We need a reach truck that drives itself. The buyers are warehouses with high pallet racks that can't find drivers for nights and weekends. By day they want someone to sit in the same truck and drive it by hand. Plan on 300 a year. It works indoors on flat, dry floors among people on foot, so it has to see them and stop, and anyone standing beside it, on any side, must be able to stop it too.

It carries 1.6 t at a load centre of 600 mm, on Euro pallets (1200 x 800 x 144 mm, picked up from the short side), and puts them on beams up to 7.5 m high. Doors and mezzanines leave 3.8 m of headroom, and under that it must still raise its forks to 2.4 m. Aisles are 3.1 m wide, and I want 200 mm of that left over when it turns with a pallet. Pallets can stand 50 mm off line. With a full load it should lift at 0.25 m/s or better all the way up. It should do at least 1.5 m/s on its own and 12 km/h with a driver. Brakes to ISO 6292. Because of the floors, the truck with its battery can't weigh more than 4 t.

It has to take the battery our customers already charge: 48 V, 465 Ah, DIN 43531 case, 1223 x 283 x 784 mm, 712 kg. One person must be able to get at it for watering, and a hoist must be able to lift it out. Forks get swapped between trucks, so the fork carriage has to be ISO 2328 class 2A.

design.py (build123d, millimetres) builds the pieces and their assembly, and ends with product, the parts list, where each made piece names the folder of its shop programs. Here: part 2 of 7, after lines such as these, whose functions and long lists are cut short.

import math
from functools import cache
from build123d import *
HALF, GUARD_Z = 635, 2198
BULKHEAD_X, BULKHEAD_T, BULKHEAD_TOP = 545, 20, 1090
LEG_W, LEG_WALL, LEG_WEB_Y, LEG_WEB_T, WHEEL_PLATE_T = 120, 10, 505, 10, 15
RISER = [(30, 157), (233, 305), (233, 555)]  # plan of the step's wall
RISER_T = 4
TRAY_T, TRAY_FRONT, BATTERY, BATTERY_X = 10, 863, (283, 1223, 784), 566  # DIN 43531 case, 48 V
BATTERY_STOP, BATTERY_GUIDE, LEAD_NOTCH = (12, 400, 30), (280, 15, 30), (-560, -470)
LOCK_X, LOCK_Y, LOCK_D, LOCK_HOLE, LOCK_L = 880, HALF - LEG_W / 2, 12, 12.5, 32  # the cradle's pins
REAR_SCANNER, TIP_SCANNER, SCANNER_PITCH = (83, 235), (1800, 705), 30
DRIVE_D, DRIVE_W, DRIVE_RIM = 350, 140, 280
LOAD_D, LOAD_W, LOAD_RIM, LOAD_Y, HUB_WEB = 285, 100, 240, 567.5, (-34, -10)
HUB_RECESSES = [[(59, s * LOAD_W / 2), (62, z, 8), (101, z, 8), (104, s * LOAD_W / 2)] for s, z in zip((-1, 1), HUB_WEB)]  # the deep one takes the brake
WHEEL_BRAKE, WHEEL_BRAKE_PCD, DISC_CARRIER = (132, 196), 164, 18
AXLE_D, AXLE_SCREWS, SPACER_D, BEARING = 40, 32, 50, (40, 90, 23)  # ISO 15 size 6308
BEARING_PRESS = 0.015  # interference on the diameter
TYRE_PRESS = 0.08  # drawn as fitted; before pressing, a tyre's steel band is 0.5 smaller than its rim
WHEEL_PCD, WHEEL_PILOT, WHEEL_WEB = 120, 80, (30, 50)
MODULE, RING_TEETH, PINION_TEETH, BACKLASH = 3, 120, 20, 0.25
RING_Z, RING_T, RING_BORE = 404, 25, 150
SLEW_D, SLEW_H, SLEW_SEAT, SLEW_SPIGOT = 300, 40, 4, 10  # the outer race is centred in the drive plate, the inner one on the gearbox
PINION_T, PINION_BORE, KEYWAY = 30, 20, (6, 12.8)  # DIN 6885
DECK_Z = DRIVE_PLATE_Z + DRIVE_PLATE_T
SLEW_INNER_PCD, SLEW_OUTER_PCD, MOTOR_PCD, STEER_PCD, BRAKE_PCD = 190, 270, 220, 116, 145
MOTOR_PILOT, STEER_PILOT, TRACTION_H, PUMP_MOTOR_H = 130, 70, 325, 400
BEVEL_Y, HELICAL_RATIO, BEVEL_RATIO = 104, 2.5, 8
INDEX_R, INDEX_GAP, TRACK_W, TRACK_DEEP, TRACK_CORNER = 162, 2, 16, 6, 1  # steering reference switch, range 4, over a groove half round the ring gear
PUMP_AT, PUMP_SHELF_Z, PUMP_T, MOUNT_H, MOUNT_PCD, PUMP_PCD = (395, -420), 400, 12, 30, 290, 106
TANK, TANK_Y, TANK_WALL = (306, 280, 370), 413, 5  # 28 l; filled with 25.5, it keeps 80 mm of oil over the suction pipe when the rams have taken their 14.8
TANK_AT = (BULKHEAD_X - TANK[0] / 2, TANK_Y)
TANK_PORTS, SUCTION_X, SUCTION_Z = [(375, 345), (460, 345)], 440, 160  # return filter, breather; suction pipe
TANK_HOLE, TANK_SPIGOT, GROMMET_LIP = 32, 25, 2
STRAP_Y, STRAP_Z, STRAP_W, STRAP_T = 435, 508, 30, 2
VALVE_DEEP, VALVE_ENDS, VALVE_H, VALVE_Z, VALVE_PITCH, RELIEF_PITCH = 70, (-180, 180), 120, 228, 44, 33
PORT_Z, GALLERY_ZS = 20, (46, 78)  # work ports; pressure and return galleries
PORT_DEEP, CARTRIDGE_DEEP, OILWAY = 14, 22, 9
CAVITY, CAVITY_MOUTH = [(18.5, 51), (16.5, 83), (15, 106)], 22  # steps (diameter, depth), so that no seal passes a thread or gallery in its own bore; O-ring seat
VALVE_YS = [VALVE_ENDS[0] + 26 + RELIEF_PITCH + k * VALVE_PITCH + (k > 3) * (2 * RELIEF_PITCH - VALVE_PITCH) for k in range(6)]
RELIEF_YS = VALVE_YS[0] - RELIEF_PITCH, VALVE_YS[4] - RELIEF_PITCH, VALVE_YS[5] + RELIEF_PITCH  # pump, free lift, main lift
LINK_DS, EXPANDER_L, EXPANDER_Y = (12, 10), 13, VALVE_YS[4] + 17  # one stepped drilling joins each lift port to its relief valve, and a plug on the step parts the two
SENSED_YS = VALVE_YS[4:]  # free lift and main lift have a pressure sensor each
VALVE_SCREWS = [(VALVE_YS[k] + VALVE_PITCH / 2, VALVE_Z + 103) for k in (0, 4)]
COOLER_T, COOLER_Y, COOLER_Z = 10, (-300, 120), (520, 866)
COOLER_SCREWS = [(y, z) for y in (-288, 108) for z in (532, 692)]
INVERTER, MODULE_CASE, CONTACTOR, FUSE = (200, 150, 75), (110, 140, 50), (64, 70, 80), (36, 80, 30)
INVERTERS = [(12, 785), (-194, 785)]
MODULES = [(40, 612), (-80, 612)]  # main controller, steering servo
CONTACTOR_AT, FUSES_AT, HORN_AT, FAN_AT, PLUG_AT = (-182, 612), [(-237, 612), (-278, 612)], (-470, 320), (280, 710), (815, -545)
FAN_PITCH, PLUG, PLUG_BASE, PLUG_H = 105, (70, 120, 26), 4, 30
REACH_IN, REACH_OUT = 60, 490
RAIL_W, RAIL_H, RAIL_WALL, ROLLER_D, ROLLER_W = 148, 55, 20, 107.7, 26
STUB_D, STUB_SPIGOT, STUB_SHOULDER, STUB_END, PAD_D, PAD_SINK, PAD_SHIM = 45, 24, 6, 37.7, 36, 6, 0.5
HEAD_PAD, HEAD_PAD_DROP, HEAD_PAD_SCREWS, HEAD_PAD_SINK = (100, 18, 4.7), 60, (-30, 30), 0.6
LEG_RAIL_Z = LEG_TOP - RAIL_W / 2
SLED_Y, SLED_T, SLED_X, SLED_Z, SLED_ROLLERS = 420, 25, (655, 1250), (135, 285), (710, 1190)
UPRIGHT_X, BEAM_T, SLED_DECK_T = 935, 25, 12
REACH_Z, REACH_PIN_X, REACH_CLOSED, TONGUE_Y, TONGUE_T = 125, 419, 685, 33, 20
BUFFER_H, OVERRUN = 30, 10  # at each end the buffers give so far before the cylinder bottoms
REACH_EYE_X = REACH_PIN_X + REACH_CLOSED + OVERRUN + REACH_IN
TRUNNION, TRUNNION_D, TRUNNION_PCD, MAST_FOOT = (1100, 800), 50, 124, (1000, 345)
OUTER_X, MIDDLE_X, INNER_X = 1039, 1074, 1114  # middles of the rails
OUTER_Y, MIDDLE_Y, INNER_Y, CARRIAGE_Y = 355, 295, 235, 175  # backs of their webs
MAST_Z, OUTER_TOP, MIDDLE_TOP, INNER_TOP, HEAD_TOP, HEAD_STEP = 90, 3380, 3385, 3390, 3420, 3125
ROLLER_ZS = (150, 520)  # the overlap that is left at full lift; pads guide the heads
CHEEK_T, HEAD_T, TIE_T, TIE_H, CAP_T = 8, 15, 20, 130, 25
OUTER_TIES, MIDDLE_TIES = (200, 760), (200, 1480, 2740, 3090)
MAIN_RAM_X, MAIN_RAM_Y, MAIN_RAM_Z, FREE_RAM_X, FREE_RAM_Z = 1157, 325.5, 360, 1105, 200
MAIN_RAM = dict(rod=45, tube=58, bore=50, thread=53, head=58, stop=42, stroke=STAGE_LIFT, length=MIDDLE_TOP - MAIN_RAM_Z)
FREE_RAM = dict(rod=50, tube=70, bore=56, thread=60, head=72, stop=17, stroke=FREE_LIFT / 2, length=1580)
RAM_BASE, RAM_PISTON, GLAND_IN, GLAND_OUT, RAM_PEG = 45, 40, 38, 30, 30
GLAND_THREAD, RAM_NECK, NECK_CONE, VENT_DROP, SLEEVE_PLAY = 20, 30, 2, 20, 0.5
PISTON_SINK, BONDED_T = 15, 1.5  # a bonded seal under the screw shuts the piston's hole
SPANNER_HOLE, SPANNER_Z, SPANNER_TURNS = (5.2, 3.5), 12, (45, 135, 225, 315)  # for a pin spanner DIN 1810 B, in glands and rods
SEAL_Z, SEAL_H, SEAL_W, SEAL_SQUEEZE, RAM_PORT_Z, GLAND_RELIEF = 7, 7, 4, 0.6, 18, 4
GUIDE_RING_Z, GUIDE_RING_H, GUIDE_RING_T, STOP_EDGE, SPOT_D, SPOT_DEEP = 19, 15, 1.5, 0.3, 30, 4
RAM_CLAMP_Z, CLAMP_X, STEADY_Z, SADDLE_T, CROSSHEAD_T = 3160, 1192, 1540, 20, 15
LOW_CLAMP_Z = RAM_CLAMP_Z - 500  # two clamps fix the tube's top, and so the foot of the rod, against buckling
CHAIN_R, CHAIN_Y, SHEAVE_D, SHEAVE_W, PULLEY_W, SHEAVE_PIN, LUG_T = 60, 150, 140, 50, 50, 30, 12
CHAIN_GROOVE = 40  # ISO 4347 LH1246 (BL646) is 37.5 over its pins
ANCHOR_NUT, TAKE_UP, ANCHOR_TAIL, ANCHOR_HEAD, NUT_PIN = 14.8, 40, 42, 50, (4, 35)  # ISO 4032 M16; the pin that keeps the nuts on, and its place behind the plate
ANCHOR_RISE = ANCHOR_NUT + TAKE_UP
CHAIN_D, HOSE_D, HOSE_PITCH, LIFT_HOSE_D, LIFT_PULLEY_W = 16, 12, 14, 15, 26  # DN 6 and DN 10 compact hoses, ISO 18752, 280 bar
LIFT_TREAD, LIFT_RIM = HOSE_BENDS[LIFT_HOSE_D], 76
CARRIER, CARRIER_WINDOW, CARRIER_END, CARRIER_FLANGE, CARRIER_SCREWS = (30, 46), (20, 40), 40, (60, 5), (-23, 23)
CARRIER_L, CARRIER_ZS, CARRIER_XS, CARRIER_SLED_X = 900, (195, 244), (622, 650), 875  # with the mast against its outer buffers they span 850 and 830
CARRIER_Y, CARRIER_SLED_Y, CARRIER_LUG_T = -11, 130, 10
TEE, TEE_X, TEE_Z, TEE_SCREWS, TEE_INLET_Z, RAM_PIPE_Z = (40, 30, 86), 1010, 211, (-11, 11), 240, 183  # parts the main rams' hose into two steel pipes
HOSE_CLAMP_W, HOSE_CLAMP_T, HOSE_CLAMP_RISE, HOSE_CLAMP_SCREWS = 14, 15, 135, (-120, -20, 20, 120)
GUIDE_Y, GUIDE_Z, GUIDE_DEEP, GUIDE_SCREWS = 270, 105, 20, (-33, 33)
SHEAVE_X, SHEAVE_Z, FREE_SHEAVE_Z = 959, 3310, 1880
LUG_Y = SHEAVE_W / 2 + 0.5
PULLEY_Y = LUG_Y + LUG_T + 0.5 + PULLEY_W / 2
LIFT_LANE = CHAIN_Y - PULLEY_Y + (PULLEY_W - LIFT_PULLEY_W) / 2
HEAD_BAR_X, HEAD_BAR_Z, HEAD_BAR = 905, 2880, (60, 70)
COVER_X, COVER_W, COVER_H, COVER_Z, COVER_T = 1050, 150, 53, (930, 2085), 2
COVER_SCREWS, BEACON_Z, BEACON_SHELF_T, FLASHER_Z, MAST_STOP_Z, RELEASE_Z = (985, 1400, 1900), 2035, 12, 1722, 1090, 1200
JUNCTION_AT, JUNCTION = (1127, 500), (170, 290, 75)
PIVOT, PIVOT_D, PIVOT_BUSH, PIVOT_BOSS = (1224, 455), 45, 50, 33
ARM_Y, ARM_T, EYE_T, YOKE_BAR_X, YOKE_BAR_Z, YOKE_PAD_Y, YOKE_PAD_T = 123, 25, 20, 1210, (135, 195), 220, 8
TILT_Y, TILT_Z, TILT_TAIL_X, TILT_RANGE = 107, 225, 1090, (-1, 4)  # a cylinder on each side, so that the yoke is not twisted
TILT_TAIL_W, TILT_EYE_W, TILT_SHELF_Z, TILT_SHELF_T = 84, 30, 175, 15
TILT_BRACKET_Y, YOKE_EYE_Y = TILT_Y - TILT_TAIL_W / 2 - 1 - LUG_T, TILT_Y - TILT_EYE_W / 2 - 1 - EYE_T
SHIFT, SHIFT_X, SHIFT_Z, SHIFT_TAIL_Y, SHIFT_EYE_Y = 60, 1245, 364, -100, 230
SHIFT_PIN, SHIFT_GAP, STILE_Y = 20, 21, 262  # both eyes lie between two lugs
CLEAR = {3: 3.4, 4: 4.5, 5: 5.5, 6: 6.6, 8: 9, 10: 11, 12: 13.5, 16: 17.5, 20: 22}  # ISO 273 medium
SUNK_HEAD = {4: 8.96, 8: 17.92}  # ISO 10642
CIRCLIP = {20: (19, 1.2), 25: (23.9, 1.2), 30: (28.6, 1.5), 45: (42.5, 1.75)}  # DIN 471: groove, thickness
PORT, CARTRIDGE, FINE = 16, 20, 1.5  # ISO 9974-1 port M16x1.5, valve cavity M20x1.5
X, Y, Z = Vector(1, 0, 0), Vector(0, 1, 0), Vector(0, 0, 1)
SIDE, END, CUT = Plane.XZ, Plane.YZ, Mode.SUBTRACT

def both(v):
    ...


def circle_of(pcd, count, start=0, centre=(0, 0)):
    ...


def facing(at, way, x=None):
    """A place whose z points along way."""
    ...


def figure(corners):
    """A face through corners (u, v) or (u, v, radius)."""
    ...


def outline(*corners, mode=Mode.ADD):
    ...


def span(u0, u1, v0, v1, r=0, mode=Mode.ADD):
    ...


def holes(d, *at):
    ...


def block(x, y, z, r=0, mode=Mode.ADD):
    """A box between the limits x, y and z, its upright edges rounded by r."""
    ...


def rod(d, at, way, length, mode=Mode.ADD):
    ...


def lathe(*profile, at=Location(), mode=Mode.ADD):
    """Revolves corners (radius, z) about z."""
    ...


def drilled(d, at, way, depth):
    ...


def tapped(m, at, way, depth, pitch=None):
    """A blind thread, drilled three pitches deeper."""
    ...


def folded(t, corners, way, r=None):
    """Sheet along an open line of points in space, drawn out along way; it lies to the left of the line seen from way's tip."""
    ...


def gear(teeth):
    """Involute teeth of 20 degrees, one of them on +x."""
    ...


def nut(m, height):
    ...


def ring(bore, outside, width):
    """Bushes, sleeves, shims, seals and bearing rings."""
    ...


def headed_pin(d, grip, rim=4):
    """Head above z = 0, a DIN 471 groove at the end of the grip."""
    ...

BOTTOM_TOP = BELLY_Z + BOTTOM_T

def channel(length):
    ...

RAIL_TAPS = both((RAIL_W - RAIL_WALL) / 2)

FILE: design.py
# ================================================================ Wheels
def tyre_seat(r, w):
    """A rim with a lead-in on which the tyre starts."""
    return [(r - 2, w), (r - 0.5, w - 1.5), (r - 0.5, w - 17), (r, w - 19), (r, 2 - w), (r - 2, -w)]


BRAKE_SCREWS, BRAKE_BACK = circle_of(WHEEL_BRAKE_PCD, 4, 45), HALF - WHEEL_PLATE_T - LOAD_Y


def make_load_hub():
    """Rim, web and boss; the recesses stay as cast."""
    w, seat, deep = LOAD_W / 2, (BEARING[1] - BEARING_PRESS) / 2, BEARING[2]
    inner, outer = ([(38, s * (w - deep)), (seat, s * (w - deep)), (seat, s * (w - 1)), (seat + 1, s * w), *recess] for s, recess in zip(both(1), HUB_RECESSES))
    with BuildPart() as hub:
        lathe(*outer, *tyre_seat(LOAD_RIM / 2, w), *inner[::-1])
        for x, y in BRAKE_SCREWS:
            rod(CLEAR[10], (x, y, HUB_WEB[0]), Z, HUB_WEB[1] - HUB_WEB[0], mode=CUT)
    return hub.part


def make_wheel_brake():
    """Magnet, springs and fixed discs; it is bolted to the wheel plate."""
    (bore, r), face = (d / 2 for d in WHEEL_BRAKE), HUB_WEB[1] + DISC_CARRIER + 0.2
    with BuildPart() as brake:
        lathe((bore + 6.2, face), (r - 1, face), (r, face + 1), (r, BRAKE_BACK), (bore, BRAKE_BACK), (bore, face + 16), (bore + 6.2, face + 16))
        for x, y in BRAKE_SCREWS:
            rod(10, (x, y, BRAKE_BACK), -Z, 18, mode=CUT)
    return brake.part


def make_disc_carrier():
    """Turns with the hub; the discs slide on its splined sleeve."""
    bore, seat, face = WHEEL_BRAKE[0] / 2, HUB_WEB[1], HUB_WEB[1] + DISC_CARRIER
    with BuildPart() as carrier:
        lathe((bore + 5, seat), (bore + 26, seat), (bore + 26, face), (bore + 6, face), (bore + 6, face + 16), (bore, face + 16), (bore, seat + 8))
        for x, y in BRAKE_SCREWS:
            rod(10, (x, y, seat), Z, DISC_CARRIER, mode=CUT)
    return carrier.part


def make_wheel_spacer():
    with BuildPart() as tube:
        with BuildSketch():
            Circle(SPACER_D / 2)
            holes(AXLE_D + 1, (0, 0))
        extrude(amount=LOAD_W / 2 - BEARING[2], both=True)
    return tube.part


def make_load_axle():
    r, length = AXLE_D / 2 - 0.01, HALF - LEG_WEB_Y - 1
    with BuildPart() as axle:
        lathe((0, 8), (44, 8), (45, 7), (45, 0), (r, 0), (r, 1.5 - length), (r - 1.5, -length), (0, -length))
        for x in both(AXLE_SCREWS):
            rod(CLEAR[8], (x, 0, 0), Z, 8, mode=CUT)
    return axle.part


@cache
def tyre(d, rim, width):
    with BuildPart() as band:
        bore = (rim - TYRE_PRESS) / 2
        lathe((bore, -width / 2), (d / 2, 3 - width / 2, 8), (d / 2, width / 2 - 3, 8), (bore, width / 2))
    return band.part


def wheel_dish(s):
    """One side of the drive wheel's centre, from the faced pad to the lip."""
    r, face = DRIVE_RIM / 2, WHEEL_WEB[s > 0]
    return [(80, face), (83, face - 3 * s, 4), (r - 22, face - 3 * s, 8), (r - 16, s * DRIVE_W / 2)]


def make_wheel_centre():
    bore, (inner, outer) = WHEEL_PILOT / 2, WHEEL_WEB
    with BuildPart() as centre:
        lathe((bore, outer), *wheel_dish(1), *tyre_seat(DRIVE_RIM / 2, DRIVE_W / 2), *wheel_dish(-1)[::-1], (bore + 1, inner), (bore, inner + 1))
        for x, y in circle_of(WHEEL_PCD, 6):
            rod(CLEAR[12], (x, y, inner), Z, outer - inner, mode=CUT)
    return centre.part


# ================================================================ Drive unit, about the steering axis
AXIS_Z = DRIVE_D / 2


def make_gearbox():
    with BuildPart() as case:
        rod(300, (0, 0, 358), Z, RING_Z - 358)
        rod(170, (0, BEVEL_Y - 8, 358), Z, 36)
        lathe((0, 0), (RING_BORE / 2 - 0.025, 0), (RING_BORE / 2 - 0.025, RING_T + SLEW_SPIGOT - 1), (RING_BORE / 2 - 1, RING_T + SLEW_SPIGOT), (0, RING_T + SLEW_SPIGOT), at=Pos(0, 0, RING_Z))
        block(both(75), (76, 150), (AXIS_Z, 358), 25)
        lathe((0, -8), (62, -8), (95, 40), (95, 135), (80, 152), (0, 152), at=facing((0, 0, AXIS_Z), Y))
        rod(60.2, (0, -8, AXIS_Z), Y, 70, mode=CUT)  # output shaft, crown wheel, bevel shaft, helical pair
        rod(164, (0, 60, AXIS_Z), Y, 29, mode=CUT)
        rod(30.2, (0, BEVEL_Y, 225), Z, 140, mode=CUT)
        rod(152, (0, BEVEL_Y, 364), Z, 14, mode=CUT)
        rod(60, (0, 0, 364), Z, 14, mode=CUT)
        rod(36.2, (0, 0, 378), Z, 70, mode=CUT)
        for x, y in circle_of(SLEW_INNER_PCD, 8, 22.5):
            rod(10, (x, y, RING_Z), -Z, 20, mode=CUT)
    return case.part


def make_gearbox_output():
    inner, outer = WHEEL_WEB
    with BuildPart() as hub:
        lathe((0, outer - 2), (WHEEL_PILOT / 2 - 0.05, outer - 2), (WHEEL_PILOT / 2 - 0.05, inner), (75, inner), (75, 9), (30, 9), (30, -60.2), (81, -60.2), (81, -88.6), (0, -88.6))
        for x, y in circle_of(WHEEL_PCD, 6):
            rod(12, (x, y, inner), -Z, inner - 9, mode=CUT)
    return hub.part


def make_gearbox_bevel_shaft():
    with BuildPart() as shaft:
        lathe((0, 225.2), (15, 225.2), (15, 364.2), (74, 364.2), (74, 377.8), (0, 377.8))
    return shaft.part


def make_gearbox_input():
    with BuildPart() as shaft:
        lathe((0, 364.2), (29.5, 364.2), (29.5, 377.8), (18, 377.8), (18, 450), (0, 450))
        extrude(Pos(0, 0, 450) * figure(circle_of(25.1, 6)), 30, dir=-Z, mode=CUT)  # splined socket
        lathe((0, 450), (14, 450), (0, 436), mode=CUT)  # its lead-in
    return shaft.part


TRACK_START = math.degrees(math.asin(TRACK_W / 2 / INDEX_R))


def make_ring_gear():
    """The reference switch changes over at straight ahead and at straight back, and its state says which way to turn."""
    with BuildPart() as wheel:
        with BuildSketch():
            gear(RING_TEETH)
            holes(RING_BORE, (0, 0))
            holes(CLEAR[10], *circle_of(SLEW_INNER_PCD, 8, 22.5))
        extrude(amount=RING_T)
        with BuildSketch(Plane.XY.offset(RING_T)):
            SlotArc(Edge.make_circle(INDEX_R, start_angle=TRACK_START, end_angle=180 - TRACK_START), TRACK_W)
        extrude(amount=-TRACK_DEEP, mode=CUT)
        fillet(wheel.edges().filter_by_position(Axis.Z, RING_T - TRACK_DEEP, RING_T - TRACK_DEEP), TRACK_CORNER)
    return wheel.part


def make_steering_pinion():
    with BuildPart() as wheel:
        with BuildSketch():
            gear(PINION_TEETH)
            holes(PINION_BORE, (0, 0))
            span(0, KEYWAY[1], *both(KEYWAY[0] / 2), mode=CUT)
        extrude(amount=PINION_T)
    return wheel.part


def make_slew_inner():
    with BuildPart() as race:
        lathe((RING_BORE / 2, 1), (RING_BORE / 2 + 1, 0), (115, 0), (115, 17), (119, 21), (115, 25), (115, 35), (RING_BORE / 2, 35))
        for x, y in circle_of(SLEW_INNER_PCD, 8, 22.5):
            rod(CLEAR[10], (x, y, 0), Z, 35, mode=CUT)
            rod(18, (x, y, 23), Z, 12, mode=CUT)
    return race.part


def make_slew_outer():
    with BuildPart() as race:
        r = SLEW_D / 2 - 0.025
        lathe((115.1, 6), (r, 6), (r, SLEW_H - 1), (r - 1, SLEW_H), (115.1, SLEW_H), (115.1, 25), (119.1, 21), (115.1, 17))
        for x, y in circle_of(SLEW_OUTER_PCD, 8, 22.5):
            rod(10, (x, y, SLEW_H), -Z, 24, mode=CUT)
    return race.part


def motor_frame(height, threads=()):
    """Upright 48 V motor, its flange on z = 0."""
    with BuildPart() as frame:
        lathe((15.1, -8), (MOTOR_PILOT / 2 - 0.05, -8), (MOTOR_PILOT / 2 - 0.05, 0), (120, 0), (120, 15), (95, 15), (95, height - 85), (55.5, height - 85), (55.5, 30), (15.1, 30))
        for x, y in circle_of(MOTOR_PCD, 4, 45):
            rod(CLEAR[10], (x, y, 0), Z, 15, mode=CUT)
        for x, y in circle_of(194, 4):
            rod(8, (x, y, 15), Z, height - 100)  # tie rods
        for x, y in threads:
            rod(10, (x, y, -8), Z, 24, mode=CUT)
    return frame.part


@cache
def motor_cowl():
    """Slotted end shield with the terminal block; z = 0 is the motor's top."""
    with BuildPart() as cowl:
        lathe((15.1, 0), (92, 0), (100, -8), (100, -85), (86, -85), (86, -28), (15.1, -28))
        with Locations((0, 0, -48)), PolarLocations(96, 20, 9):
            Box(30, 13, 40, mode=CUT)
        block((88, 125), both(45), (-82, -30), 6)
        for x, y in circle_of(BRAKE_PCD, 3, 60):
            rod(8, (x, y, 0), -Z, 20, mode=CUT)
    return cowl.part


def make_pump_rotor():
    with BuildPart() as rotor:
        lathe((0, -7), (15, -7), (15, 30.2), (55, 30.2), (55, PUMP_MOTOR_H - 90), (15, PUMP_MOTOR_H - 90), (15, PUMP_MOTOR_H), (0, PUMP_MOTOR_H))
        extrude(Pos(0, 0, -7) * figure(circle_of(16.1, 6)), 33, dir=Z, mode=CUT)  # splined socket
    return rotor.part


def make_traction_rotor():
    with BuildPart() as rotor:
        lathe((0, -38), (15, -38), (15, 30.2), (55, 30.2), (55, TRACTION_H - 90), (15, TRACTION_H - 90), (15, TRACTION_H + 30), (0, TRACTION_H + 30))
        extrude(Pos(0, 0, -38) * figure(circle_of(25, 6)), 28, dir=-Z)
    return rotor.part


def make_brake():
    with BuildPart() as brake:
        lathe((15.2, 0), (82.5, 0), (82.5, 11), (79, 11), (79, 24), (82.5, 24), (82.5, 64), (80.5, 66), (28, 66), (28, 36), (15.2, 36))
        for x, y in circle_of(BRAKE_PCD, 3, 60):
            rod(CLEAR[8], (x, y, 0), Z, 66, mode=CUT)
    return brake.part


def make_steering_motor():
    with BuildPart() as motor:
        lathe((12.6, -10), (STEER_PILOT / 2 - 0.05, -10), (STEER_PILOT / 2 - 0.05, 0), (65, 0), (65, 10), (45, 10), (45, 95), (52, 100), (52, 140), (49, 140), (49, 225), (52, 225), (52, 280), (44, 290), (0, 290), (0, 40), (12.6, 40))
        for x, y in circle_of(STEER_PCD, 4, 45):
            rod(CLEAR[6], (x, y, 0), Z, 10, mode=CUT)
    return motor.part


PINION_Z = RING_Z - 2.5


def make_steering_shaft():
    top, low, (groove, t) = PINION_Z + PINION_T - DECK_Z, PINION_Z - DECK_Z, CIRCLIP[20]
    with BuildPart() as shaft:
        lathe((0, 39.8), (12.5, 39.8), (12.5, top), (9.99, top), (9.99, low), (groove / 2, low), (groove / 2, low - t - 0.1), (9.99, low - t - 0.1), (9.99, low - 4), (0, low - 4))
        block((0, 12.5), both(2.99), (low + 3, top - 2))  # with its key
    return shaft.part


@cache
def barrel_sensor():
    with BuildPart() as sensor:
        rod(12, (0, 0, 20), -Z, 20 + DECK_Z - RING_Z - RING_T - INDEX_GAP)
        add(nut(12, 5))
    return sensor.part


# ================================================================ Hydraulic supply
def make_pump_plate():
    with BuildPart() as plate:
        with BuildSketch():
            Circle(124)
            for a in (60, 180, 300):
                with Locations(Rot(0, 0, a)):
                    span(90, MOUNT_PCD / 2 + 22, -24, 24, 20)
            holes(MOTOR_PILOT + 0.5, (0, 0))
            holes(10, *circle_of(MOTOR_PCD, 4, 45))
            holes(CLEAR[8], *circle_of(MOUNT_PCD, 3, 60))
        extrude(amount=-PUMP_T)
    return plate.part


@cache
def rubber_mount():
    with BuildPart() as mount:
        lathe((0, 13), (4, 13), (4, 0), (20, 0), (20, 3), (17, MOUNT_H / 2), (20, MOUNT_H - 3), (20, MOUNT_H), (4, MOUNT_H), (4, MOUNT_H - 13), (0, MOUNT_H - 13))
    return mount.part


def make_pump():
    """Hangs from the motor's spigot at z = 0."""
    with BuildPart() as pump:
        with BuildSketch():
            SlotOverall(127, 60)
            holes(CLEAR[10], *circle_of(PUMP_PCD, 2))
        extrude(amount=-14)
        block(both(42), both(50), (-135, -14), 14)
        extrude(figure(circle_of(16, 6)), 32, dir=Z)
        rod(30, (0, -50, -105), -Y, 14)  # pressure port
        rod(38, (0, 0, -135), -Z, 6)  # suction port
    return pump.part


def tank_form(inset=0):
    with BuildPart() as form:
        Box(*(v - 2 * inset for v in TANK))
        fillet(form.edges(), 30 - inset)
    return form.part


def make_tank():
    with BuildPart() as tank:
        add(tank_form())
        add(tank_form(TANK_WALL), mode=CUT)
        for x, y in TANK_PORTS:
            rod(TANK_HOLE, (x - TANK_AT[0], y - TANK_AT[1], TANK[2] / 2), -Z, 2 * TANK_WALL, mode=CUT)
        rod(TANK_HOLE, (SUCTION_X - TANK_AT[0], -TANK[1] / 2, SUCTION_Z - BOTTOM_TOP - TANK[2] / 2), Y, 2 * TANK_WALL, mode=CUT)
    return tank.part


@cache
def tank_fitting(head, height, reach):
    with BuildPart() as fitting:
        lathe((0, -reach), (TANK_SPIGOT / 2 - 1, -reach), (TANK_SPIGOT / 2, 3 - reach), (TANK_SPIGOT / 2, 0), (head / 2, 0), (head / 2, height - 4), (head / 2 - 4, height), (0, height))
    return fitting.part


STRAP_X = RISER[2][0] + RISER_T


def make_tank_strap():
    """Holds the tank down, between the step's wall and the bulkhead."""
    top, t = BOTTOM_TOP + TANK[2], STRAP_T
    with BuildPart() as strap:
        add(folded(t, [(STRAP_X + t, 0, STRAP_Z + 15), (STRAP_X + t, 0, top + t), (BULKHEAD_X - t, 0, top + t), (BULKHEAD_X - t, 0, STRAP_Z + 15)], Y * STRAP_W, 3))
        rod(CLEAR[6], (STRAP_X, STRAP_W / 2, STRAP_Z), X, t, mode=CUT)
        rod(CLEAR[8], (BULKHEAD_X, STRAP_W / 2, STRAP_Z), -X, t, mode=CUT)
    return strap.part


def make_valve_block():
    """Each valve joins its work port to the pressure or the return gallery: two lines to the fork carriage, reach out and in, free lift, main lift."""
    middle, (right, left) = -VALVE_DEEP / 2, VALVE_ENDS
    with BuildPart() as body:
        block((-VALVE_DEEP, 0), VALVE_ENDS, (0, VALVE_H))
        for y, z in VALVE_SCREWS:
            rod(CLEAR[10], (0, y, z - VALVE_Z), -X, VALVE_DEEP, mode=CUT)
        for y in (*VALVE_YS, *RELIEF_YS):
            for d, depth in CAVITY:
                drilled(d, (middle, y, VALVE_H), -Z, depth)
            lathe((0, 0), (CAVITY_MOUTH / 2, 0), (0, -CAVITY_MOUTH / 2), at=Pos(middle, y, VALVE_H), mode=CUT)
            rod(CARTRIDGE, (middle, y, VALVE_H), -Z, CARTRIDGE_DEEP, mode=CUT)
        for y in VALVE_YS:
            tapped(PORT, (0, y, PORT_Z), -X, PORT_DEEP, FINE)
            drilled(OILWAY, (0, y, PORT_Z), -X, VALVE_DEEP / 2)
        for y in SENSED_YS:
            tapped(PORT, (middle, y, 0), Z, PORT_DEEP, FINE)
        tapped(PORT, (middle, left, PORT_Z), -Y, PORT_DEEP, FINE)
        for d, end in zip(LINK_DS, (EXPANDER_Y, RELIEF_YS[1])):
            drilled(d, (middle, left, PORT_Z), -Y, left - end)
        for z in GALLERY_ZS:
            rod(PORT - FINE, (middle, right, z), Y, left - right, mode=CUT)
            for y, way in ((right, Y), (left, -Y)):
                rod(PORT, (middle, y, z), way, PORT_DEEP, mode=CUT)
    return body.part


@cache
def cartridge_valve(r, height):
    """The sealed lands of its stepped nose part the galleries, and the oil passes round its waists."""
    (top, middle, nose), waist = (d / 2 - 0.025 for d, _ in CAVITY), 4
    low, high = (z - VALVE_H for z in GALLERY_ZS)
    with BuildPart() as valve:
        lathe((0, -94), (nose - 1, -94), (nose, -93), (nose, low - 11), (waist, low - 11), (waist, low + 9), (middle, low + 9), (middle, high - 11), (waist, high - 11), (waist, high + 9), (top, high + 9),
              (top, -18), (CARTRIDGE / 2, -18), (CARTRIDGE / 2, 0), (9, 0), (9, 10), (r, 10), (r, height - 14), (5, height - 14), (5, height - 9), (10, height - 9), (10, height), (0, height))
        add(nut(16, 10))
        rod(CARTRIDGE, (0, 0, 0), Z, 10)
    return valve.part


@cache
def hose_stud():
    """24 degree cone fitting, M16."""
    with BuildPart() as stud:
        rod(16, (0, 0, -11), Z, 33)
        add(nut(16, 8))
        rod(8, (0, 0, -11), Z, 33, mode=CUT)
    return stud.part


def make_expander():
    with BuildPart() as plug:
        lathe((0, 0), (LINK_DS[0] / 2, 0), (LINK_DS[0] / 2, EXPANDER_L), (3.5, EXPANDER_L), (3.5, EXPANDER_L - 2), (0, EXPANDER_L - 1))
    return plug.part


ELBOW_R, ELBOW_RISE, ELBOW_LEG = 20, 48, 30


def make_ram_elbow():
    """Its swivel nut goes on the free ram's burst valve; it turns toward x."""
    with BuildPart() as elbow:
        with BuildLine():
            FilletPolyline((0, 0, 22), (0, 0, ELBOW_RISE), (ELBOW_LEG, 0, ELBOW_RISE), radius=ELBOW_R)
        with BuildSketch(Plane.XY.offset(22)):
            Circle(7)
            Circle(4, mode=CUT)
        sweep()
        add(Pos(0, 0, 10) * nut(16, 12))
        add(Pos(0, 0, 22) * ring(8, 20, 3))
    return elbow.part


# ================================================================ Electrics
def ears(size):
    """The two screw holes of a cased unit."""
    return [(0, v) for v in both(size[1] / 2 - 7)]


@cache
def cased_unit(size, terminals=0):
    """A bought controller on its base plate, with a plug and power terminals."""
    w, l, h = size
    with BuildPart() as unit:
        block(both(w / 2), both(l / 2), (0, 5), 3)
        block(both(w / 2 - 1), both(l / 2 - 15), (5, h - 10), 5)
        block(both(min(w / 2 - 4, 22)), (16 - l / 2, 30 - l / 2), (h - 10, h))
        for k in range(terminals):
            rod(14, ((k - (terminals - 1) / 2) * min(36, w / 2), l / 2 - 27, h - 10), Z, 10)
        for x, y in ears(size):
            rod(CLEAR[5], (x, y, 0), Z, 5, mode=CUT)
    return unit.part


on_cooler = lambda at: facing((BULKHEAD_X - COOLER_T, *at), -X, -Y)
COOLED = [*[(INVERTER, at) for at in INVERTERS], *[(MODULE_CASE, at) for at in MODULES], (CONTACTOR, CONTACTOR_AT), *[(FUSE, at) for at in FUSES_AT]]
COOLED_SCREWS = [(y, z + v) for size, (y, z) in COOLED for _, v in ears(size)]


def make_cooling_plate():
    with BuildPart() as plate:
        with BuildSketch(END.offset(BULKHEAD_X)):
            span(*COOLER_Y, *COOLER_Z, 6)
            holes(CLEAR[8], *COOLER_SCREWS)
            holes(5, *COOLED_SCREWS)
        extrude(amount=-COOLER_T)
    return plate.part


def make_battery():
    deep, wide, high = BATTERY
    with BuildPart() as case:
        with BuildSketch(SIDE):
            outline((0, 0, 12), (deep, 0, 4), (deep, high), (0, high))
        extrude(amount=wide / 2, both=True)
        block((8, deep - 8), both(wide / 2 - 8), (high - 45, high), mode=CUT)
        block((deep - 8, deep), LEAD_NOTCH, (high - 40, high), mode=CUT)  # the leads and the cells' gas leave here
        with Locations((deep / 2, 0, high - 45)), GridLocations(130, 99, 2, 12):
            Cylinder(15, 30)  # cell caps
        for y in both(wide / 2):
            rod(30, (deep / 2, y, high - 24), Y * (-1 if y > 0 else 1), 8, mode=CUT)  # lifting eyes
    return case.part


def make_battery_socket():
    w, l, h = PLUG
    with BuildPart() as socket_:
        block(both(w / 2), both(l / 2), (0, PLUG_BASE), 3)
        block(both(w / 2 - 2), both(l / 2 - 15), (PLUG_BASE, h), 6)
        for x, y in ears(PLUG):
            rod(CLEAR[5], (x, y, 0), Z, PLUG_BASE, mode=CUT)
    return socket_.part


def make_battery_plug():
    """Stands in the open on the dash's right shoulder, and is pulled up by its bow."""
    w, l, _ = PLUG
    with BuildPart() as plug:
        block(both(w / 2 - 2), both(l / 2 - 15), (0, PLUG_H), 6)
        with BuildSketch(END):
            outline((-45, PLUG_H), (45, PLUG_H), (45, PLUG_H + 36, 14), (-45, PLUG_H + 36, 14))
            outline((-37, PLUG_H), (37, PLUG_H), (37, PLUG_H + 27, 7), (-37, PLUG_H + 27, 7), mode=CUT)
        extrude(amount=7, both=True)
    return plug.part


def make_fan():
    with BuildPart() as fan:
        with BuildSketch():
            RectangleRounded(120, 120, 6)
            holes(114, (0, 0))
            Circle(25)
            with PolarLocations(41, 7):
                Rectangle(38, 16, rotation=20)
            holes(CLEAR[4], *circle_of(FAN_PITCH * math.sqrt(2), 4, 45))
        extrude(amount=25)
    return fan.part


@cache
def stud_unit(m, stud, *profile):
    """A round bought unit that is held by its own stud."""
    with BuildPart() as unit:
        lathe((0, -stud), (m / 2, -stud), (m / 2, 0), *profile, (0, profile[-1][1]))
    return unit.part


@cache
def wire_encoder():
    with BuildPart() as encoder:
        block(both(44), both(28), (0, 5), 3)
        block(both(28), both(28), (5, 70), 8)
        for x in both(36):
            rod(CLEAR[6], (x, 0, 0), Z, 5, mode=CUT)
    return encoder.part


@cache
def safety_scanner():
    with BuildPart() as scanner:
        block(both(42), both(42), (0, 36), 14)
        lathe((0, 36), (33, 36), (41, 80), (43, 80), (43, 118), (39, 122), (0, 122))
        for y in both(SCANNER_PITCH):
            rod(6, (0, y, 0), Z, 14, mode=CUT)
    return scanner.part


@cache
def stop_button():
    with BuildPart() as button:
        lathe((0, -14), (11, -14), (11, 1), (14.7, 1), (14.7, 12), (9, 12), (9, 20), (20, 20), (20, 39, 9), (0, 39))
    return button.part


@cache
def stop_contacts():
    with BuildPart() as contacts:
        rod(29, (0, 0, 0), -Z, 14)
        block(both(10), both(19), (-42, -14))
        rod(22, (0, 0, 0), -Z, 13, mode=CUT)
    return contacts.part


# ================================================================ Rollers
def make_roller_stub():
    (groove, t), r, s = CIRCLIP[STUB_D], STUB_D / 2 - 0.01, STUB_SPIGOT / 2 - 0.1
    clip = STUB_SHOULDER + ROLLER_W
    with BuildPart() as stub:
        lathe((0, -15), (s - 1, -15), (s, -14), (s, 0), (30, 0), (30, STUB_SHOULDER), (r, STUB_SHOULDER), (r, clip), (groove / 2, clip), (groove / 2, clip + t + 0.1), (r, clip + t + 0.1),
              (r, STUB_END - 0.8), (r - 0.8, STUB_END), (PAD_D / 2, STUB_END), (PAD_D / 2, STUB_END - PAD_SINK), (0, STUB_END - PAD_SINK))
    return stub.part


def make_roller():
    r, bore = ROLLER_D / 2, STUB_D / 2
    with BuildPart() as roller:
        lathe((bore + 1, 0), (31, 0), (31, 1), (42, 1), (42, 0), (r, 0, 1.5), (r, ROLLER_W, 1.5), (42, ROLLER_W), (42, ROLLER_W - 1), (31, ROLLER_W - 1), (31, ROLLER_W), (bore, ROLLER_W), (bore, 1))
    return roller.part


def make_slide_pad():
    """Greased bronze: a load at full sideshift presses it with 2.9 MPa."""
    r = PAD_D / 2 + 0.02
    with BuildPart() as pad:
        lathe((0, 0), (r - 1, 0), (r, 1), (r, 7), (r - 0.5, 7.5), (0, 7.5))
    return pad.part


def make_head_pad():
    """On the front flange at a rail's head, it guides the next stage sideways; its ends are bevelled as a lead-in."""
    length, wide, t = HEAD_PAD
    cone = SUNK_HEAD[4] / 2 + HEAD_PAD_SINK
    with BuildPart() as pad:
        with BuildSketch(SIDE):
            outline((-length / 2, 0), (length / 2, 0), (length / 2 - t, t), (t - length / 2, t))
        extrude(amount=wide / 2, both=True)
        for x in HEAD_PAD_SCREWS:
            rod(CLEAR[4], (x, 0, 0), Z, t, mode=CUT)
            lathe((0, 0), (cone, 0), (0, -cone), at=Pos(x, 0, t), mode=CUT)
    return pad.part


# ================================================================ Reach carriage
LIFT_ENCODER_AT, RISER_Y, RAM_PIPE_Y = (1222, 235), 265, 375


def make_sled_plate():
    (x0, x1), (z0, z1) = SLED_X, SLED_Z
    with BuildPart() as plate:
        with BuildSketch(SIDE):
            outline((x0, z0 + 25, 15), (800, z0, 60), (x1, z0, 25), (x1, z1, 25), (x0, z1, 15))
            holes(STUB_SPIGOT, *[(x, LEG_RAIL_Z) for x in SLED_ROLLERS])
        extrude(amount=-SLED_T)
        drilled(LOCK_HOLE, (LOCK_X + REACH_IN, SLED_T / 2, z1), -Z, 22)  # for the battery cradle's pin
    return plate.part

def make_upright():
    x, z = TRUNNION
    with BuildPart() as plate:
        with BuildSketch(SIDE):
            outline((UPRIGHT_X, SLED_Z[0] + 10), (1248, SLED_Z[0] + 10, 10), (1248, 290, 10), (1205, 330, 30), (1200, z + 95, 95), (UPRIGHT_X, z + 95, 140))
            holes(TRUNNION_D + 0.3, TRUNNION)
            holes(12, *circle_of(TRUNNION_PCD, 4, 45, TRUNNION))
            holes(CLEAR[20], MAST_FOOT)
            holes(6, *[(LIFT_ENCODER_AT[0], LIFT_ENCODER_AT[1] + v) for v in both(36)])
            holes(6, *[(TEE_X + v, TEE_Z) for v in TEE_SCREWS])
            holes(CLEAR[6], *[(JUNCTION_AT[0], JUNCTION_AT[1] + v) for v in both(110)])
        extrude(amount=-SLED_T)
    return plate.part


def make_sled_beam():
    with BuildPart() as plate:
        with BuildSketch(END.offset(UPRIGHT_X)):
            outline((-SLED_Y, SLED_Z[1]), (SLED_Y, SLED_Z[1]), (SLED_Y, SLED_Z[0]), (150, 85, 60), (-150, 85, 60), (-SLED_Y, SLED_Z[0]))
            span(-TONGUE_Y, TONGUE_Y, 0, 175, 12, mode=CUT)
            for s, z in zip(both(1), CARRIER_ZS):
                span(s * (RISER_Y - 85), s * (RISER_Y + 35), z - 25, 320, 12, mode=CUT)  # hoses up the mast
            holes(36, (RAM_PIPE_Y - 4, TEE_INLET_Z))  # hose to the main rams
        extrude(amount=-BEAM_T)
    return plate.part


def make_sled_deck():
    front = UPRIGHT_X - BEAM_T
    with BuildPart() as plate:
        with BuildSketch(Plane.XY.offset(SLED_Z[1])):
            outline((front, -SLED_Y), (front, SLED_Y), (760, SLED_Y), (760, 380), (830, 330, 40), (830, -330, 40), (760, -380), (760, -SLED_Y))
        extrude(amount=-SLED_DECK_T)
    return plate.part


def make_carrier_lug():
    """Holds a hose carrier's moving end on the beam."""
    (w, h), top = CARRIER_WINDOW, SLED_Z[1] - SLED_DECK_T - CARRIER_ZS[1]
    with BuildPart() as plate:
        with BuildSketch(SIDE):
            span(-35, UPRIGHT_X - BEAM_T - CARRIER_SLED_X, -CARRIER[1] / 2, top)
            span(-w / 2, w / 2, -h, h / 2, 3, mode=CUT)
            holes(5, *[(x, 0) for x in CARRIER_SCREWS])
        extrude(amount=CARRIER_LUG_T / 2, both=True)
    return plate.part


def make_ram_tee():
    w, deep, h = TEE
    with BuildPart() as body:
        block(both(w / 2), both(h / 2), (0, deep), 3)
        for x in TEE_SCREWS:
            rod(CLEAR[6], (x, 0, 0), Z, deep, mode=CUT)
    return body.part


def make_tongue():
    with BuildPart() as plate:
        with BuildSketch(SIDE):
            outline((UPRIGHT_X, 87), (REACH_EYE_X + 28, REACH_Z - 32, 26), (REACH_EYE_X + 28, REACH_Z + 32, 26), (UPRIGHT_X, 172))
            holes(25, (REACH_EYE_X, REACH_Z))
        extrude(amount=-TONGUE_T)
    return plate.part


def make_trunnion_pin():
    r = TRUNNION_D / 2 - 0.025
    with BuildPart() as pin:
        lathe((0, 24), (24, 24), (26, 22), (26, 15), (78, 15), (80, 13), (80, 0), (r, 0), (r, -52), (r - 2, -54), (0, -54))
        for x, y in circle_of(TRUNNION_PCD, 4, 45):
            rod(CLEAR[12], (x, y, 0), Z, 15, mode=CUT)
    return pin.part


def make_junction_box():
    w, h, deep = JUNCTION
    with BuildPart() as case:
        block(both(w / 2), both(h / 2), (0, deep), 10)
        fillet(case.edges().group_by(Axis.Z)[-1], 5)
        for v in both(110):
            rod(6, (0, v, 0), Z, 14, mode=CUT)
    return case.part


def cylinder_barrel(bore, rod_d, tube, closed, stroke, pin, eye_w, neck, base, piston, nose, ports=Z):
    """Bought cylinder along x, its rear pin along y through the origin."""
    front = closed - nose
    with BuildPart() as barrel:
        rod(tube, (neck, 0, 0), X, front - neck)
        rod(2 * pin - 6, (0, -eye_w / 2, 0), Y, eye_w)
        block((0, neck + 1), both(min(eye_w, rod_d) / 2), both(pin * 0.6))
        across = [both(9), (0, tube / 2 + 10)]
        block((neck + 4, neck + 44), *(across if ports == Z else across[::-1]))  # port block
        rod(pin + 0.1, (0, -eye_w / 2, 0), Y, eye_w, mode=CUT)
        rod(bore, (neck + base, 0, 0), X, piston + stroke, mode=CUT)
        rod(rod_d + 0.1, (neck + base, 0, 0), X, closed, mode=CUT)
    return barrel.part


def cylinder_rod(bore, rod_d, tube, closed, stroke, pin, eye_w, neck, base, piston, nose):
    """Its piston and rod, about the front pin."""
    tail = neck + base - closed
    with BuildPart() as ram:
        rod(bore - 0.1, (tail, 0, 0), X, piston)
        rod(rod_d, (tail, 0, 0), X, -tail - pin * 0.7)
        rod(2 * pin - 6, (0, -eye_w / 2, 0), Y, eye_w)
        rod(pin + 0.1, (0, -eye_w / 2, 0), Y, eye_w, mode=CUT)
    return ram.part


REACH_CYLINDER = dict(bore=50, rod_d=30, tube=60, closed=REACH_CLOSED, stroke=REACH_IN + REACH_OUT + 2 * OVERRUN, pin=25, eye_w=2 * TONGUE_Y - 1, neck=25, base=12, piston=28, nose=26)
TILT_CYLINDER = dict(bore=55, rod_d=25, tube=65, closed=PIVOT[0] - TILT_TAIL_X - 5, stroke=23, pin=25, eye_w=TILT_TAIL_W, neck=23, base=14, piston=18, nose=29)
SHIFT_CYLINDER = dict(bore=50, rod_d=20, tube=60, closed=SHIFT_EYE_Y - SHIFT_TAIL_Y - SHIFT, stroke=2 * SHIFT, pin=SHIFT_PIN, eye_w=SHIFT_GAP - 1, neck=24, base=14, piston=24, nose=70)
REACH_GRIP, SHEAVE_GRIP = 2 * (TONGUE_Y + TONGUE_T) + 0.5, 2 * (LUG_Y + LUG_T) + PULLEY_W + 1
TILT_TAIL_GRIP, TILT_EYE_GRIP = CARRIAGE_Y - TILT_BRACKET_Y + 0.5, ARM_Y + ARM_T - YOKE_EYE_Y + 0.5
SHIFT_GRIP = SHIFT_GAP + 2 * LUG_T + 0.5


def make_reach_pin():
    return headed_pin(25, REACH_GRIP)


# ================================================================ Mast
OUTER_BACK, MIDDLE_BACK, INNER_BACK = (x - RAIL_W / 2 for x in (OUTER_X, MIDDLE_X, INNER_X))
CHEEK_Y, CHEEK_FRONT = OUTER_Y + CHEEK_T, 1218


def pad_taps(x, top):
    for z in HEAD_PAD_SCREWS:
        tapped(4, (x, RAIL_H, top - MAST_Z - HEAD_PAD_DROP + z), -Y, 10)


def make_outer_rail():
    """Both flanges are tapped for the head pad, so that it serves either side."""
    with BuildPart() as rail:
        add(channel(OUTER_TOP - MAST_Z))
        for x in RAIL_TAPS:
            pad_taps(x, OUTER_TOP)
    return rail.part


def stage_rail(top, stub_x, pad_x=None):
    with BuildPart() as rail:
        add(channel(top - MAST_Z))
        for z in ROLLER_ZS:
            rod(STUB_SPIGOT, (stub_x, 0, z - MAST_Z), Y, RAIL_WALL, mode=CUT)
        if pad_x:
            pad_taps(pad_x, top)
    return rail.part


def make_right_middle_rail():
    return stage_rail(MIDDLE_TOP, OUTER_X - MIDDLE_X, RAIL_TAPS[1])


def make_left_middle_rail():
    return stage_rail(MIDDLE_TOP, MIDDLE_X - OUTER_X, RAIL_TAPS[0])


def make_right_inner_rail():
    return stage_rail(INNER_TOP, MIDDLE_X - INNER_X)


def make_left_inner_rail():
    return stage_rail(INNER_TOP, INNER_X - MIDDLE_X)


def make_mast_cheek():
    with BuildPart() as plate:
        with BuildSketch(SIDE):
            span(OUTER_BACK, CHEEK_FRONT, 300, HEAD_STEP)
            holes(6, *[(COVER_X, z) for z in COVER_SCREWS])
            holes(CLEAR[8], (CLAMP_X, LOW_CLAMP_Z))
        extrude(amount=-CHEEK_T)
    return plate.part


def make_head_plate():
    with BuildPart() as plate:
        with BuildSketch(SIDE):
            outline((OUTER_BACK, HEAD_STEP), (1222, HEAD_STEP, 10), (1226, HEAD_TOP, 85), (825, HEAD_TOP, 25), (828, 3270, 300), (876, 2862, 25), (OUTER_BACK, 2822))
            holes(22, (930, HEAD_TOP - 28))  # lifting eye
            holes(CLEAR[8], (CLAMP_X, RAM_CLAMP_Z))
        extrude(amount=-HEAD_T)
    return plate.part


def make_head_beam():
    with BuildPart() as plate:
        with BuildSketch(END.offset(838)):
            span(-OUTER_Y, OUTER_Y, HEAD_TOP - 105, HEAD_TOP - 8)
        extrude(amount=TIE_T)
    return plate.part


LIFT_HOSE_R = LIFT_TREAD + LIFT_HOSE_D / 2
HOSE_HOLES = [*[(SHEAVE_X - CHAIN_R + (10 if k == 0 else -10), PULLEY_Y - CHAIN_Y - k * HOSE_PITCH, HOSE_D) for k in (-1, 0, 1)], (SHEAVE_X - CHAIN_R - 5, LIFT_LANE, LIFT_HOSE_D)]


def make_anchor_bar():
    w, h = HEAD_BAR
    with BuildPart() as bar:
        block(both(w / 2), both(OUTER_Y), (0, h))
        for y in both(CHAIN_Y):
            rod(CLEAR[16], (SHEAVE_X - CHAIN_R - HEAD_BAR_X, y, 0), Z, h, mode=CUT)
        for x, y, d in HOSE_HOLES:
            rod(d + 2, (x - HEAD_BAR_X, y, 0), Z, h, mode=CUT)
    return bar.part


def tie(half, taps=()):
    """Crossmember with haunches, on the backs of a pair of rails."""
    with BuildPart() as plate:
        with BuildSketch(END):
            outline((-half, 0), (45 - half, 0), (85 - half, 45, 50), (half - 85, 45, 50), (half - 45, 0), (half, 0), (half, TIE_H), (-half, TIE_H))
            for at in taps:
                holes(5, at)
        extrude(amount=-TIE_T)
    return plate.part


def make_outer_tie():
    return tie(OUTER_Y - 10, [(y + d, GUIDE_Z) for y in both(GUIDE_Y) for d in GUIDE_SCREWS])


def make_middle_tie():
    return tie(MIDDLE_Y - 10)


def make_trunnion_boss():
    r, h = TRUNNION_D / 2 + 0.025, SLED_Y - SLED_T - CHEEK_Y - 0.5
    with BuildPart() as boss:
        lathe((r, 0), (55, 0), (55, h - 2), (53, h), (r + 1, h), (r, h - 1))
    return boss.part


def make_foot_boss():
    h = SLED_Y - SLED_T - CHEEK_Y
    with BuildPart() as boss:
        lathe((10, 0), (25, 0), (25, h - 1), (24, h), (10, h))
    return boss.part


def make_ram_saddle():
    with BuildPart() as plate:
        with BuildSketch():
            span(OUTER_X + RAIL_W / 2 - MAIN_RAM_X, -12, -27, OUTER_Y - MAIN_RAM_Y)
            holes(MAIN_RAM["tube"] + 0.6, (0, 0))
        extrude(amount=SADDLE_T / 2, both=True)
    return plate.part


def make_ram_foot():
    with BuildPart() as plate:
        with BuildSketch():
            span(OUTER_X + RAIL_W / 2 - MAIN_RAM_X, 29, -27, OUTER_Y - MAIN_RAM_Y)
            holes(RAM_PEG + 0.5, (0, 0))
        extrude(amount=CAP_T / 2, both=True)
    return plate.part


def make_ram_clamp():
    """Holds the top of a main ram in its saddle."""
    r, wall = MAIN_RAM["tube"] / 2 + 0.3, OUTER_Y - MAIN_RAM_Y
    with BuildPart() as clamp:
        with BuildSketch():
            outline((12, wall), (42, wall), (42, 5, 4), (12, 5))
            holes(2 * r, (0, 0))
        extrude(amount=SADDLE_T / 2, both=True)
        tapped(8, (CLAMP_X - MAIN_RAM_X, wall, 0), -Y, 12)
    return clamp.part


def make_clamp_block():
    with BuildPart() as bar:
        block((-31, 35), both(16), (0, 15))
        rod(CLEAR[8], (0, 0, 0), Z, 15, mode=CUT)
    return bar.part


def make_middle_cap():
    """On the left rail; turned over for the right one."""
    with BuildPart() as plate:
        with BuildSketch():
            outline((MIDDLE_BACK + 8, MIDDLE_Y - RAIL_H + 4, 5), (MAIN_RAM_X + 29, MIDDLE_Y - RAIL_H + 4, 10), (MAIN_RAM_X + 29, OUTER_Y - 4, 15), (1105, OUTER_Y - 4, 15), (1060, MIDDLE_Y + 8, 15), (MIDDLE_BACK + 8, MIDDLE_Y + 8, 5))
            holes(CLEAR[12], (MAIN_RAM_X, MAIN_RAM_Y))
        extrude(amount=CAP_T / 2, both=True)
    return plate.part


def make_sheave_lug():
    top = MIDDLE_TIES[-1] + TIE_H
    with BuildPart() as plate:
        with BuildSketch(SIDE):
            outline((MIDDLE_BACK - TIE_T, top - 80), (MIDDLE_BACK - TIE_T, top), (MIDDLE_BACK - 2, top), (MIDDLE_BACK - 2, SHEAVE_Z + 36, 32), (SHEAVE_X - 36, SHEAVE_Z + 36, 32), (SHEAVE_X - 36, top - 10, 40), (MIDDLE_BACK - TIE_T - 15, top - 80))
            holes(SHEAVE_PIN + 0.3, (SHEAVE_X, SHEAVE_Z))
        extrude(amount=-LUG_T)
    return plate.part


def make_sheave():
    r, w, root = SHEAVE_D / 2, SHEAVE_W / 2, CHAIN_R - CHAIN_D / 2
    half = [(17, w - 0.5), (17.5, w), (r - 1, w), (r, w - 1), (r, CHAIN_GROOVE / 2), (root, CHAIN_GROOVE / 2)]
    with BuildPart() as wheel:
        lathe(*half, *[(a, -z) for a, z in half[::-1]])
    return wheel.part


def make_hose_pulley():
    r, w, root = SHEAVE_D / 2, PULLEY_W / 2, CHAIN_R - HOSE_D / 2
    half = [(SHEAVE_PIN / 2 + 0.1, w), (r - 1, w), (r, w - 1), (r, w - 4), (root, w - 4)]
    with BuildPart() as wheel:
        lathe(*half, *[(a, -z) for a, z in half[::-1]])
    return wheel.part


def make_lift_pulley():
    """For the free ram's hose. Its rim is narrow, so that the lines on the inner stage pass beside it."""
    r, w, root, bore, hub = LIFT_RIM, PULLEY_W / 2, LIFT_TREAD, SHEAVE_PIN / 2 + 0.1, 24
    back = w - LIFT_PULLEY_W
    with BuildPart() as wheel:
        lathe((bore, w), (r - 1, w), (r, w - 1), (r, w - 4), (root, w - 4), (root, back + 4), (r, back + 4), (r, back + 1), (r - 1, back), (hub, back, 2), (hub, 1 - w), (hub - 1, -w), (bore, -w))
    return wheel.part


def make_sheave_pin():
    return headed_pin(SHEAVE_PIN, SHEAVE_GRIP)


@cache
def chain_anchor(plate):
    """Stands on a plate whose top is z = 0. The leaf chain is pinned in its head; a nut and a lock nut behind the plate carry it and take up its wear, and a third holds it upright."""
    with BuildPart() as anchor:
        block(both(11), both(CHAIN_GROOVE / 2), (ANCHOR_RISE, ANCHOR_RISE + ANCHOR_HEAD), 3)
        rod(16, (0, 0, ANCHOR_RISE), -Z, ANCHOR_RISE + plate + ANCHOR_TAIL)
        rod(NUT_PIN[0], (-8, 0, -plate - NUT_PIN[1]), X, 16, mode=CUT)
    return anchor.part


INNER_GAP = INNER_Y - RAIL_H


def make_inner_foot():
    with BuildPart() as plate:
        with BuildSketch(Plane.XY.offset(FREE_RAM_Z)):
            half = [(MIDDLE_BACK + 3, INNER_GAP, 5), (INNER_BACK + RAIL_WALL, INNER_GAP), (INNER_BACK + RAIL_WALL, 42, 15), (1140, 42, 25)]
            outline(*half, *[(c[0], -c[1], *c[2:]) for c in half[::-1]])
            holes(RAM_PEG + 0.5, (FREE_RAM_X, 0))
            holes(CLEAR[16], *[(SHEAVE_X + CHAIN_R, y) for y in both(CHAIN_Y)])
        extrude(amount=-CAP_T)
    return plate.part


def make_inner_tie():
    """Its notch clears the free ram's burst valve in the lower place, and the chain anchor's nuts in the upper."""
    with BuildPart() as plate:
        with BuildSketch(END):
            span(-INNER_GAP, INNER_GAP, 0, 150)
            span(-26, 26, -20, 90, 15, mode=CUT)
            holes(5, *[(y, HOSE_CLAMP_RISE) for y in HOSE_CLAMP_SCREWS])
        extrude(amount=TIE_T)
    return plate.part


def make_hose_clamp():
    """One half. A pair grips the lines from the middle stage and those to the free ram, so low that it stays under the sheaves at full lift."""
    with BuildPart() as half:
        with BuildSketch():
            span(0, HOSE_CLAMP_W, *both(HOSE_CLAMP_SCREWS[-1] + 10))
            with Locations((0, PULLEY_Y - CHAIN_Y), (0, PULLEY_Y)):
                SlotCenterToCenter(2 * HOSE_PITCH, HOSE_D, rotation=90, mode=CUT)
            holes(LIFT_HOSE_D, (0, LIFT_LANE))
        extrude(amount=HOSE_CLAMP_T / 2, both=True)
        for y in HOSE_CLAMP_SCREWS:
            rod(CLEAR[5], (0, y, 0), X, HOSE_CLAMP_W, mode=CUT)
    return half.part


def make_hose_guide():
    """Keeps the rising lines against the outer mast's tie."""
    with BuildPart() as guide:
        with BuildSketch():
            span(-GUIDE_DEEP, 0, -42, 42)
            span(-LIFT_HOSE_D - 1, 10, -24, 24, 5, mode=CUT)
        extrude(amount=HOSE_CLAMP_T / 2, both=True)
        for y in GUIDE_SCREWS:
            rod(CLEAR[5], (0, y, 0), -X, GUIDE_DEEP, mode=CUT)
    return guide.part


def make_ram_steady():
    with BuildPart() as plate:
        with BuildSketch(Plane.XY.offset(STEADY_Z)):
            half = [(1018, 26, 10), (INNER_BACK - 8, 45, 10), (INNER_BACK - 8, 56), (INNER_BACK, 60), (INNER_BACK, INNER_GAP), (INNER_BACK + 24, INNER_GAP), (INNER_BACK + 24, 42, 6), (1132, 42, 3)]
            outline(*half, *[(c[0], -c[1], *c[2:]) for c in half[::-1]])
            holes(FREE_RAM["tube"] + 1, (FREE_RAM_X, 0))
            holes(CLEAR[16], (FREE_RAM_X - CHAIN_R, 0))
        extrude(amount=CAP_T)
    return plate.part


def make_inner_cap():
    with BuildPart() as plate:
        with BuildSketch(Plane.XY.offset(INNER_TOP)):
            half = [(INNER_BACK - 4, INNER_Y - 4, 6), (INNER_BACK + RAIL_W - 4, INNER_Y - 4, 10), (INNER_BACK + RAIL_W - 4, INNER_GAP - 12, 10), (1100, 130, 30), (1066, 60, 30)]
            outline(*half, *[(c[0], -c[1], *c[2:]) for c in half[::-1]])
        extrude(amount=TIE_T)
    return plate.part


# ---- Single-acting rams, standing on z = 0, closed
def ram_top(ram):
    """Height of the neck's mouth; the piston's sleeve meets the gland at the end of the stroke."""
    return RAM_BASE + RAM_PISTON + ram["stop"] + ram["stroke"] + GLAND_IN


def ram_base(ram, side_port=False):
    """The hose-burst valve screws into the peg, or into a spot face in the side where there is no room below.
    The piston comes down flat on it, and so drives the air out through the port."""
    r, plug, peg, (groove, t) = ram["tube"] / 2, ram["bore"] / 2 - 0.1, RAM_PEG / 2, CIRCLIP[RAM_PEG]
    clip, end = -CAP_T - 0.1, -CAP_T - 5
    with BuildPart() as base:
        lathe((0, end), (peg - 1, end), (peg, end + 1), (peg, clip - t - 0.1), (groove / 2, clip - t - 0.1), (groove / 2, clip), (peg, clip), (peg, 0), (r, 0), (r, RAM_BASE - 8),
              (plug, RAM_BASE - 8), (plug, RAM_BASE - 1), (plug - 1, RAM_BASE), (0, RAM_BASE))
        if side_port:
            drilled(OILWAY, (0, 0, RAM_BASE), -Z, RAM_BASE - RAM_PORT_Z + 5)
            rod(SPOT_D, (0, r, RAM_PORT_Z), -Y, SPOT_DEEP, mode=CUT)
            drilled(OILWAY, (0, r, RAM_PORT_Z), -Y, r)
            tapped(PORT, (0, r - SPOT_DEEP, RAM_PORT_Z), -Y, PORT_DEEP, FINE)
        else:
            rod(PORT - FINE, (0, 0, end), Z, RAM_BASE - end, mode=CUT)
            rod(PORT, (0, 0, end), Z, PORT_DEEP, mode=CUT)
    return base.part


def tube_length(ram):
    return ram_top(ram) - RAM_NECK - RAM_BASE + 8


def ram_tube(ram):
    """One honed length, which the piston never leaves. Its countersunk mouth centres the neck and leads the seal in."""
    r, bore, top = ram["tube"] / 2, ram["bore"] / 2, tube_length(ram)
    with BuildPart() as tube:
        lathe((bore, 0), (r, 0), (r, top), (bore + NECK_CONE, top), (bore, top - NECK_CONE))
        rod(3.5, (0, 0, top - VENT_DROP), X, r, mode=CUT)  # vents the room above the piston
    return tube.part


def ram_neck(ram):
    """Its cone spigot sits in the tube's mouth, and backs the weld, which is made on an expanding mandrel.
    Its bore is wider than the tube's, and nothing runs on the seam."""
    r, seat, thread = ram["tube"] / 2, ram["bore"] / 2 + NECK_CONE, ram["thread"] / 2
    bore, tip = seat - 1.4, -RAM_NECK - 1.2
    with BuildPart() as neck:
        lathe((bore, tip), (seat - 1.2, tip), (seat, -RAM_NECK), (seat + 0.3, -RAM_NECK), (r, r - seat - RAM_NECK), (r, 0), (thread, 0), (thread, -GLAND_THREAD - 6), (bore, 0.5 - RAM_NECK))
    return neck.part


def spanner_holes(d, z, turns=SPANNER_TURNS):
    """Mouth and way of each."""
    ways = [Vector(math.cos(a), math.sin(a), 0) for a in map(math.radians, turns)]
    return [(out * (d / 2) + Z * z, -out) for out in ways]


def rod_holes(ram):
    """Just above the piston's sleeve, where they never reach the wiper."""
    return spanner_holes(ram["rod"], ram["stop"] + SPANNER_Z, SPANNER_TURNS[::2])


def ram_gland(ram):
    """Guides the rod, and holds the wiper. Its nose is centred in the honed bore itself, and stops the piston there."""
    r, head, thread, wiper, nose = ram["rod"] / 2 + 0.05, ram["head"] / 2, ram["thread"] / 2, ram["rod"] / 2 + SEAL_W, ram["bore"] / 2 - 0.05
    with BuildPart() as gland:
        lathe((r + STOP_EDGE, -GLAND_IN), (nose - STOP_EDGE, -GLAND_IN), (nose, 1 - GLAND_IN), (nose, -GLAND_THREAD), (thread - 1, -GLAND_THREAD), (thread, 1 - GLAND_THREAD), (thread, -GLAND_RELIEF),
              (thread - 1.2, -GLAND_RELIEF), (thread - 1.2, 0), (head, 0), (head, GLAND_OUT - 1), (head - 1, GLAND_OUT), (wiper, GLAND_OUT), (wiper, GLAND_OUT - SEAL_H), (r, GLAND_OUT - SEAL_H), (r, 1 - GLAND_IN))
        for at, way in spanner_holes(ram["head"], SPANNER_Z):
            drilled(SPANNER_HOLE[0], at, way, SPANNER_HOLE[1])
    return gland.part


def ram_piston(ram):
    """The U-cup snaps over the low collar into its groove. The sleeve centres the piston on the rod, keeps it well below the gland, and is the stop; it stays clear of the bore."""
    r, groove, top = ram["bore"] / 2 - 0.15, ram["bore"] / 2 - SEAL_W, SEAL_Z + SEAL_H + 0.5
    seat, low, high = ram["bore"] / 2 - GUIDE_RING_T, GUIDE_RING_Z, GUIDE_RING_Z + GUIDE_RING_H + 0.2
    sleeve, clear, end = ram["rod"] / 2 + 0.025, ram["bore"] / 2 - SLEEVE_PLAY, RAM_PISTON + ram["stop"]
    with BuildPart() as piston:
        lathe((10, 0), (groove - 0.5, 0), (groove + 1.2, 4), (groove + 1.2, SEAL_Z), (groove, SEAL_Z), (groove, top), (r, top), (r, low), (seat, low), (seat, high), (r, high), (r, RAM_PISTON),
              (clear, RAM_PISTON + 1), (clear, end), (sleeve + STOP_EDGE, end), (sleeve, end - 1), (sleeve, RAM_PISTON), (CLEAR[12] / 2, RAM_PISTON), (CLEAR[12] / 2, PISTON_SINK), (10, PISTON_SINK))
    return piston.part


def guide_ring(ram):
    with BuildPart() as band:
        add(ring(ram["bore"] - 2 * GUIDE_RING_T, ram["bore"] - 0.06, GUIDE_RING_H))
        block((0, ram["bore"]), both(1), (0, GUIDE_RING_H), mode=CUT)
    return band.part
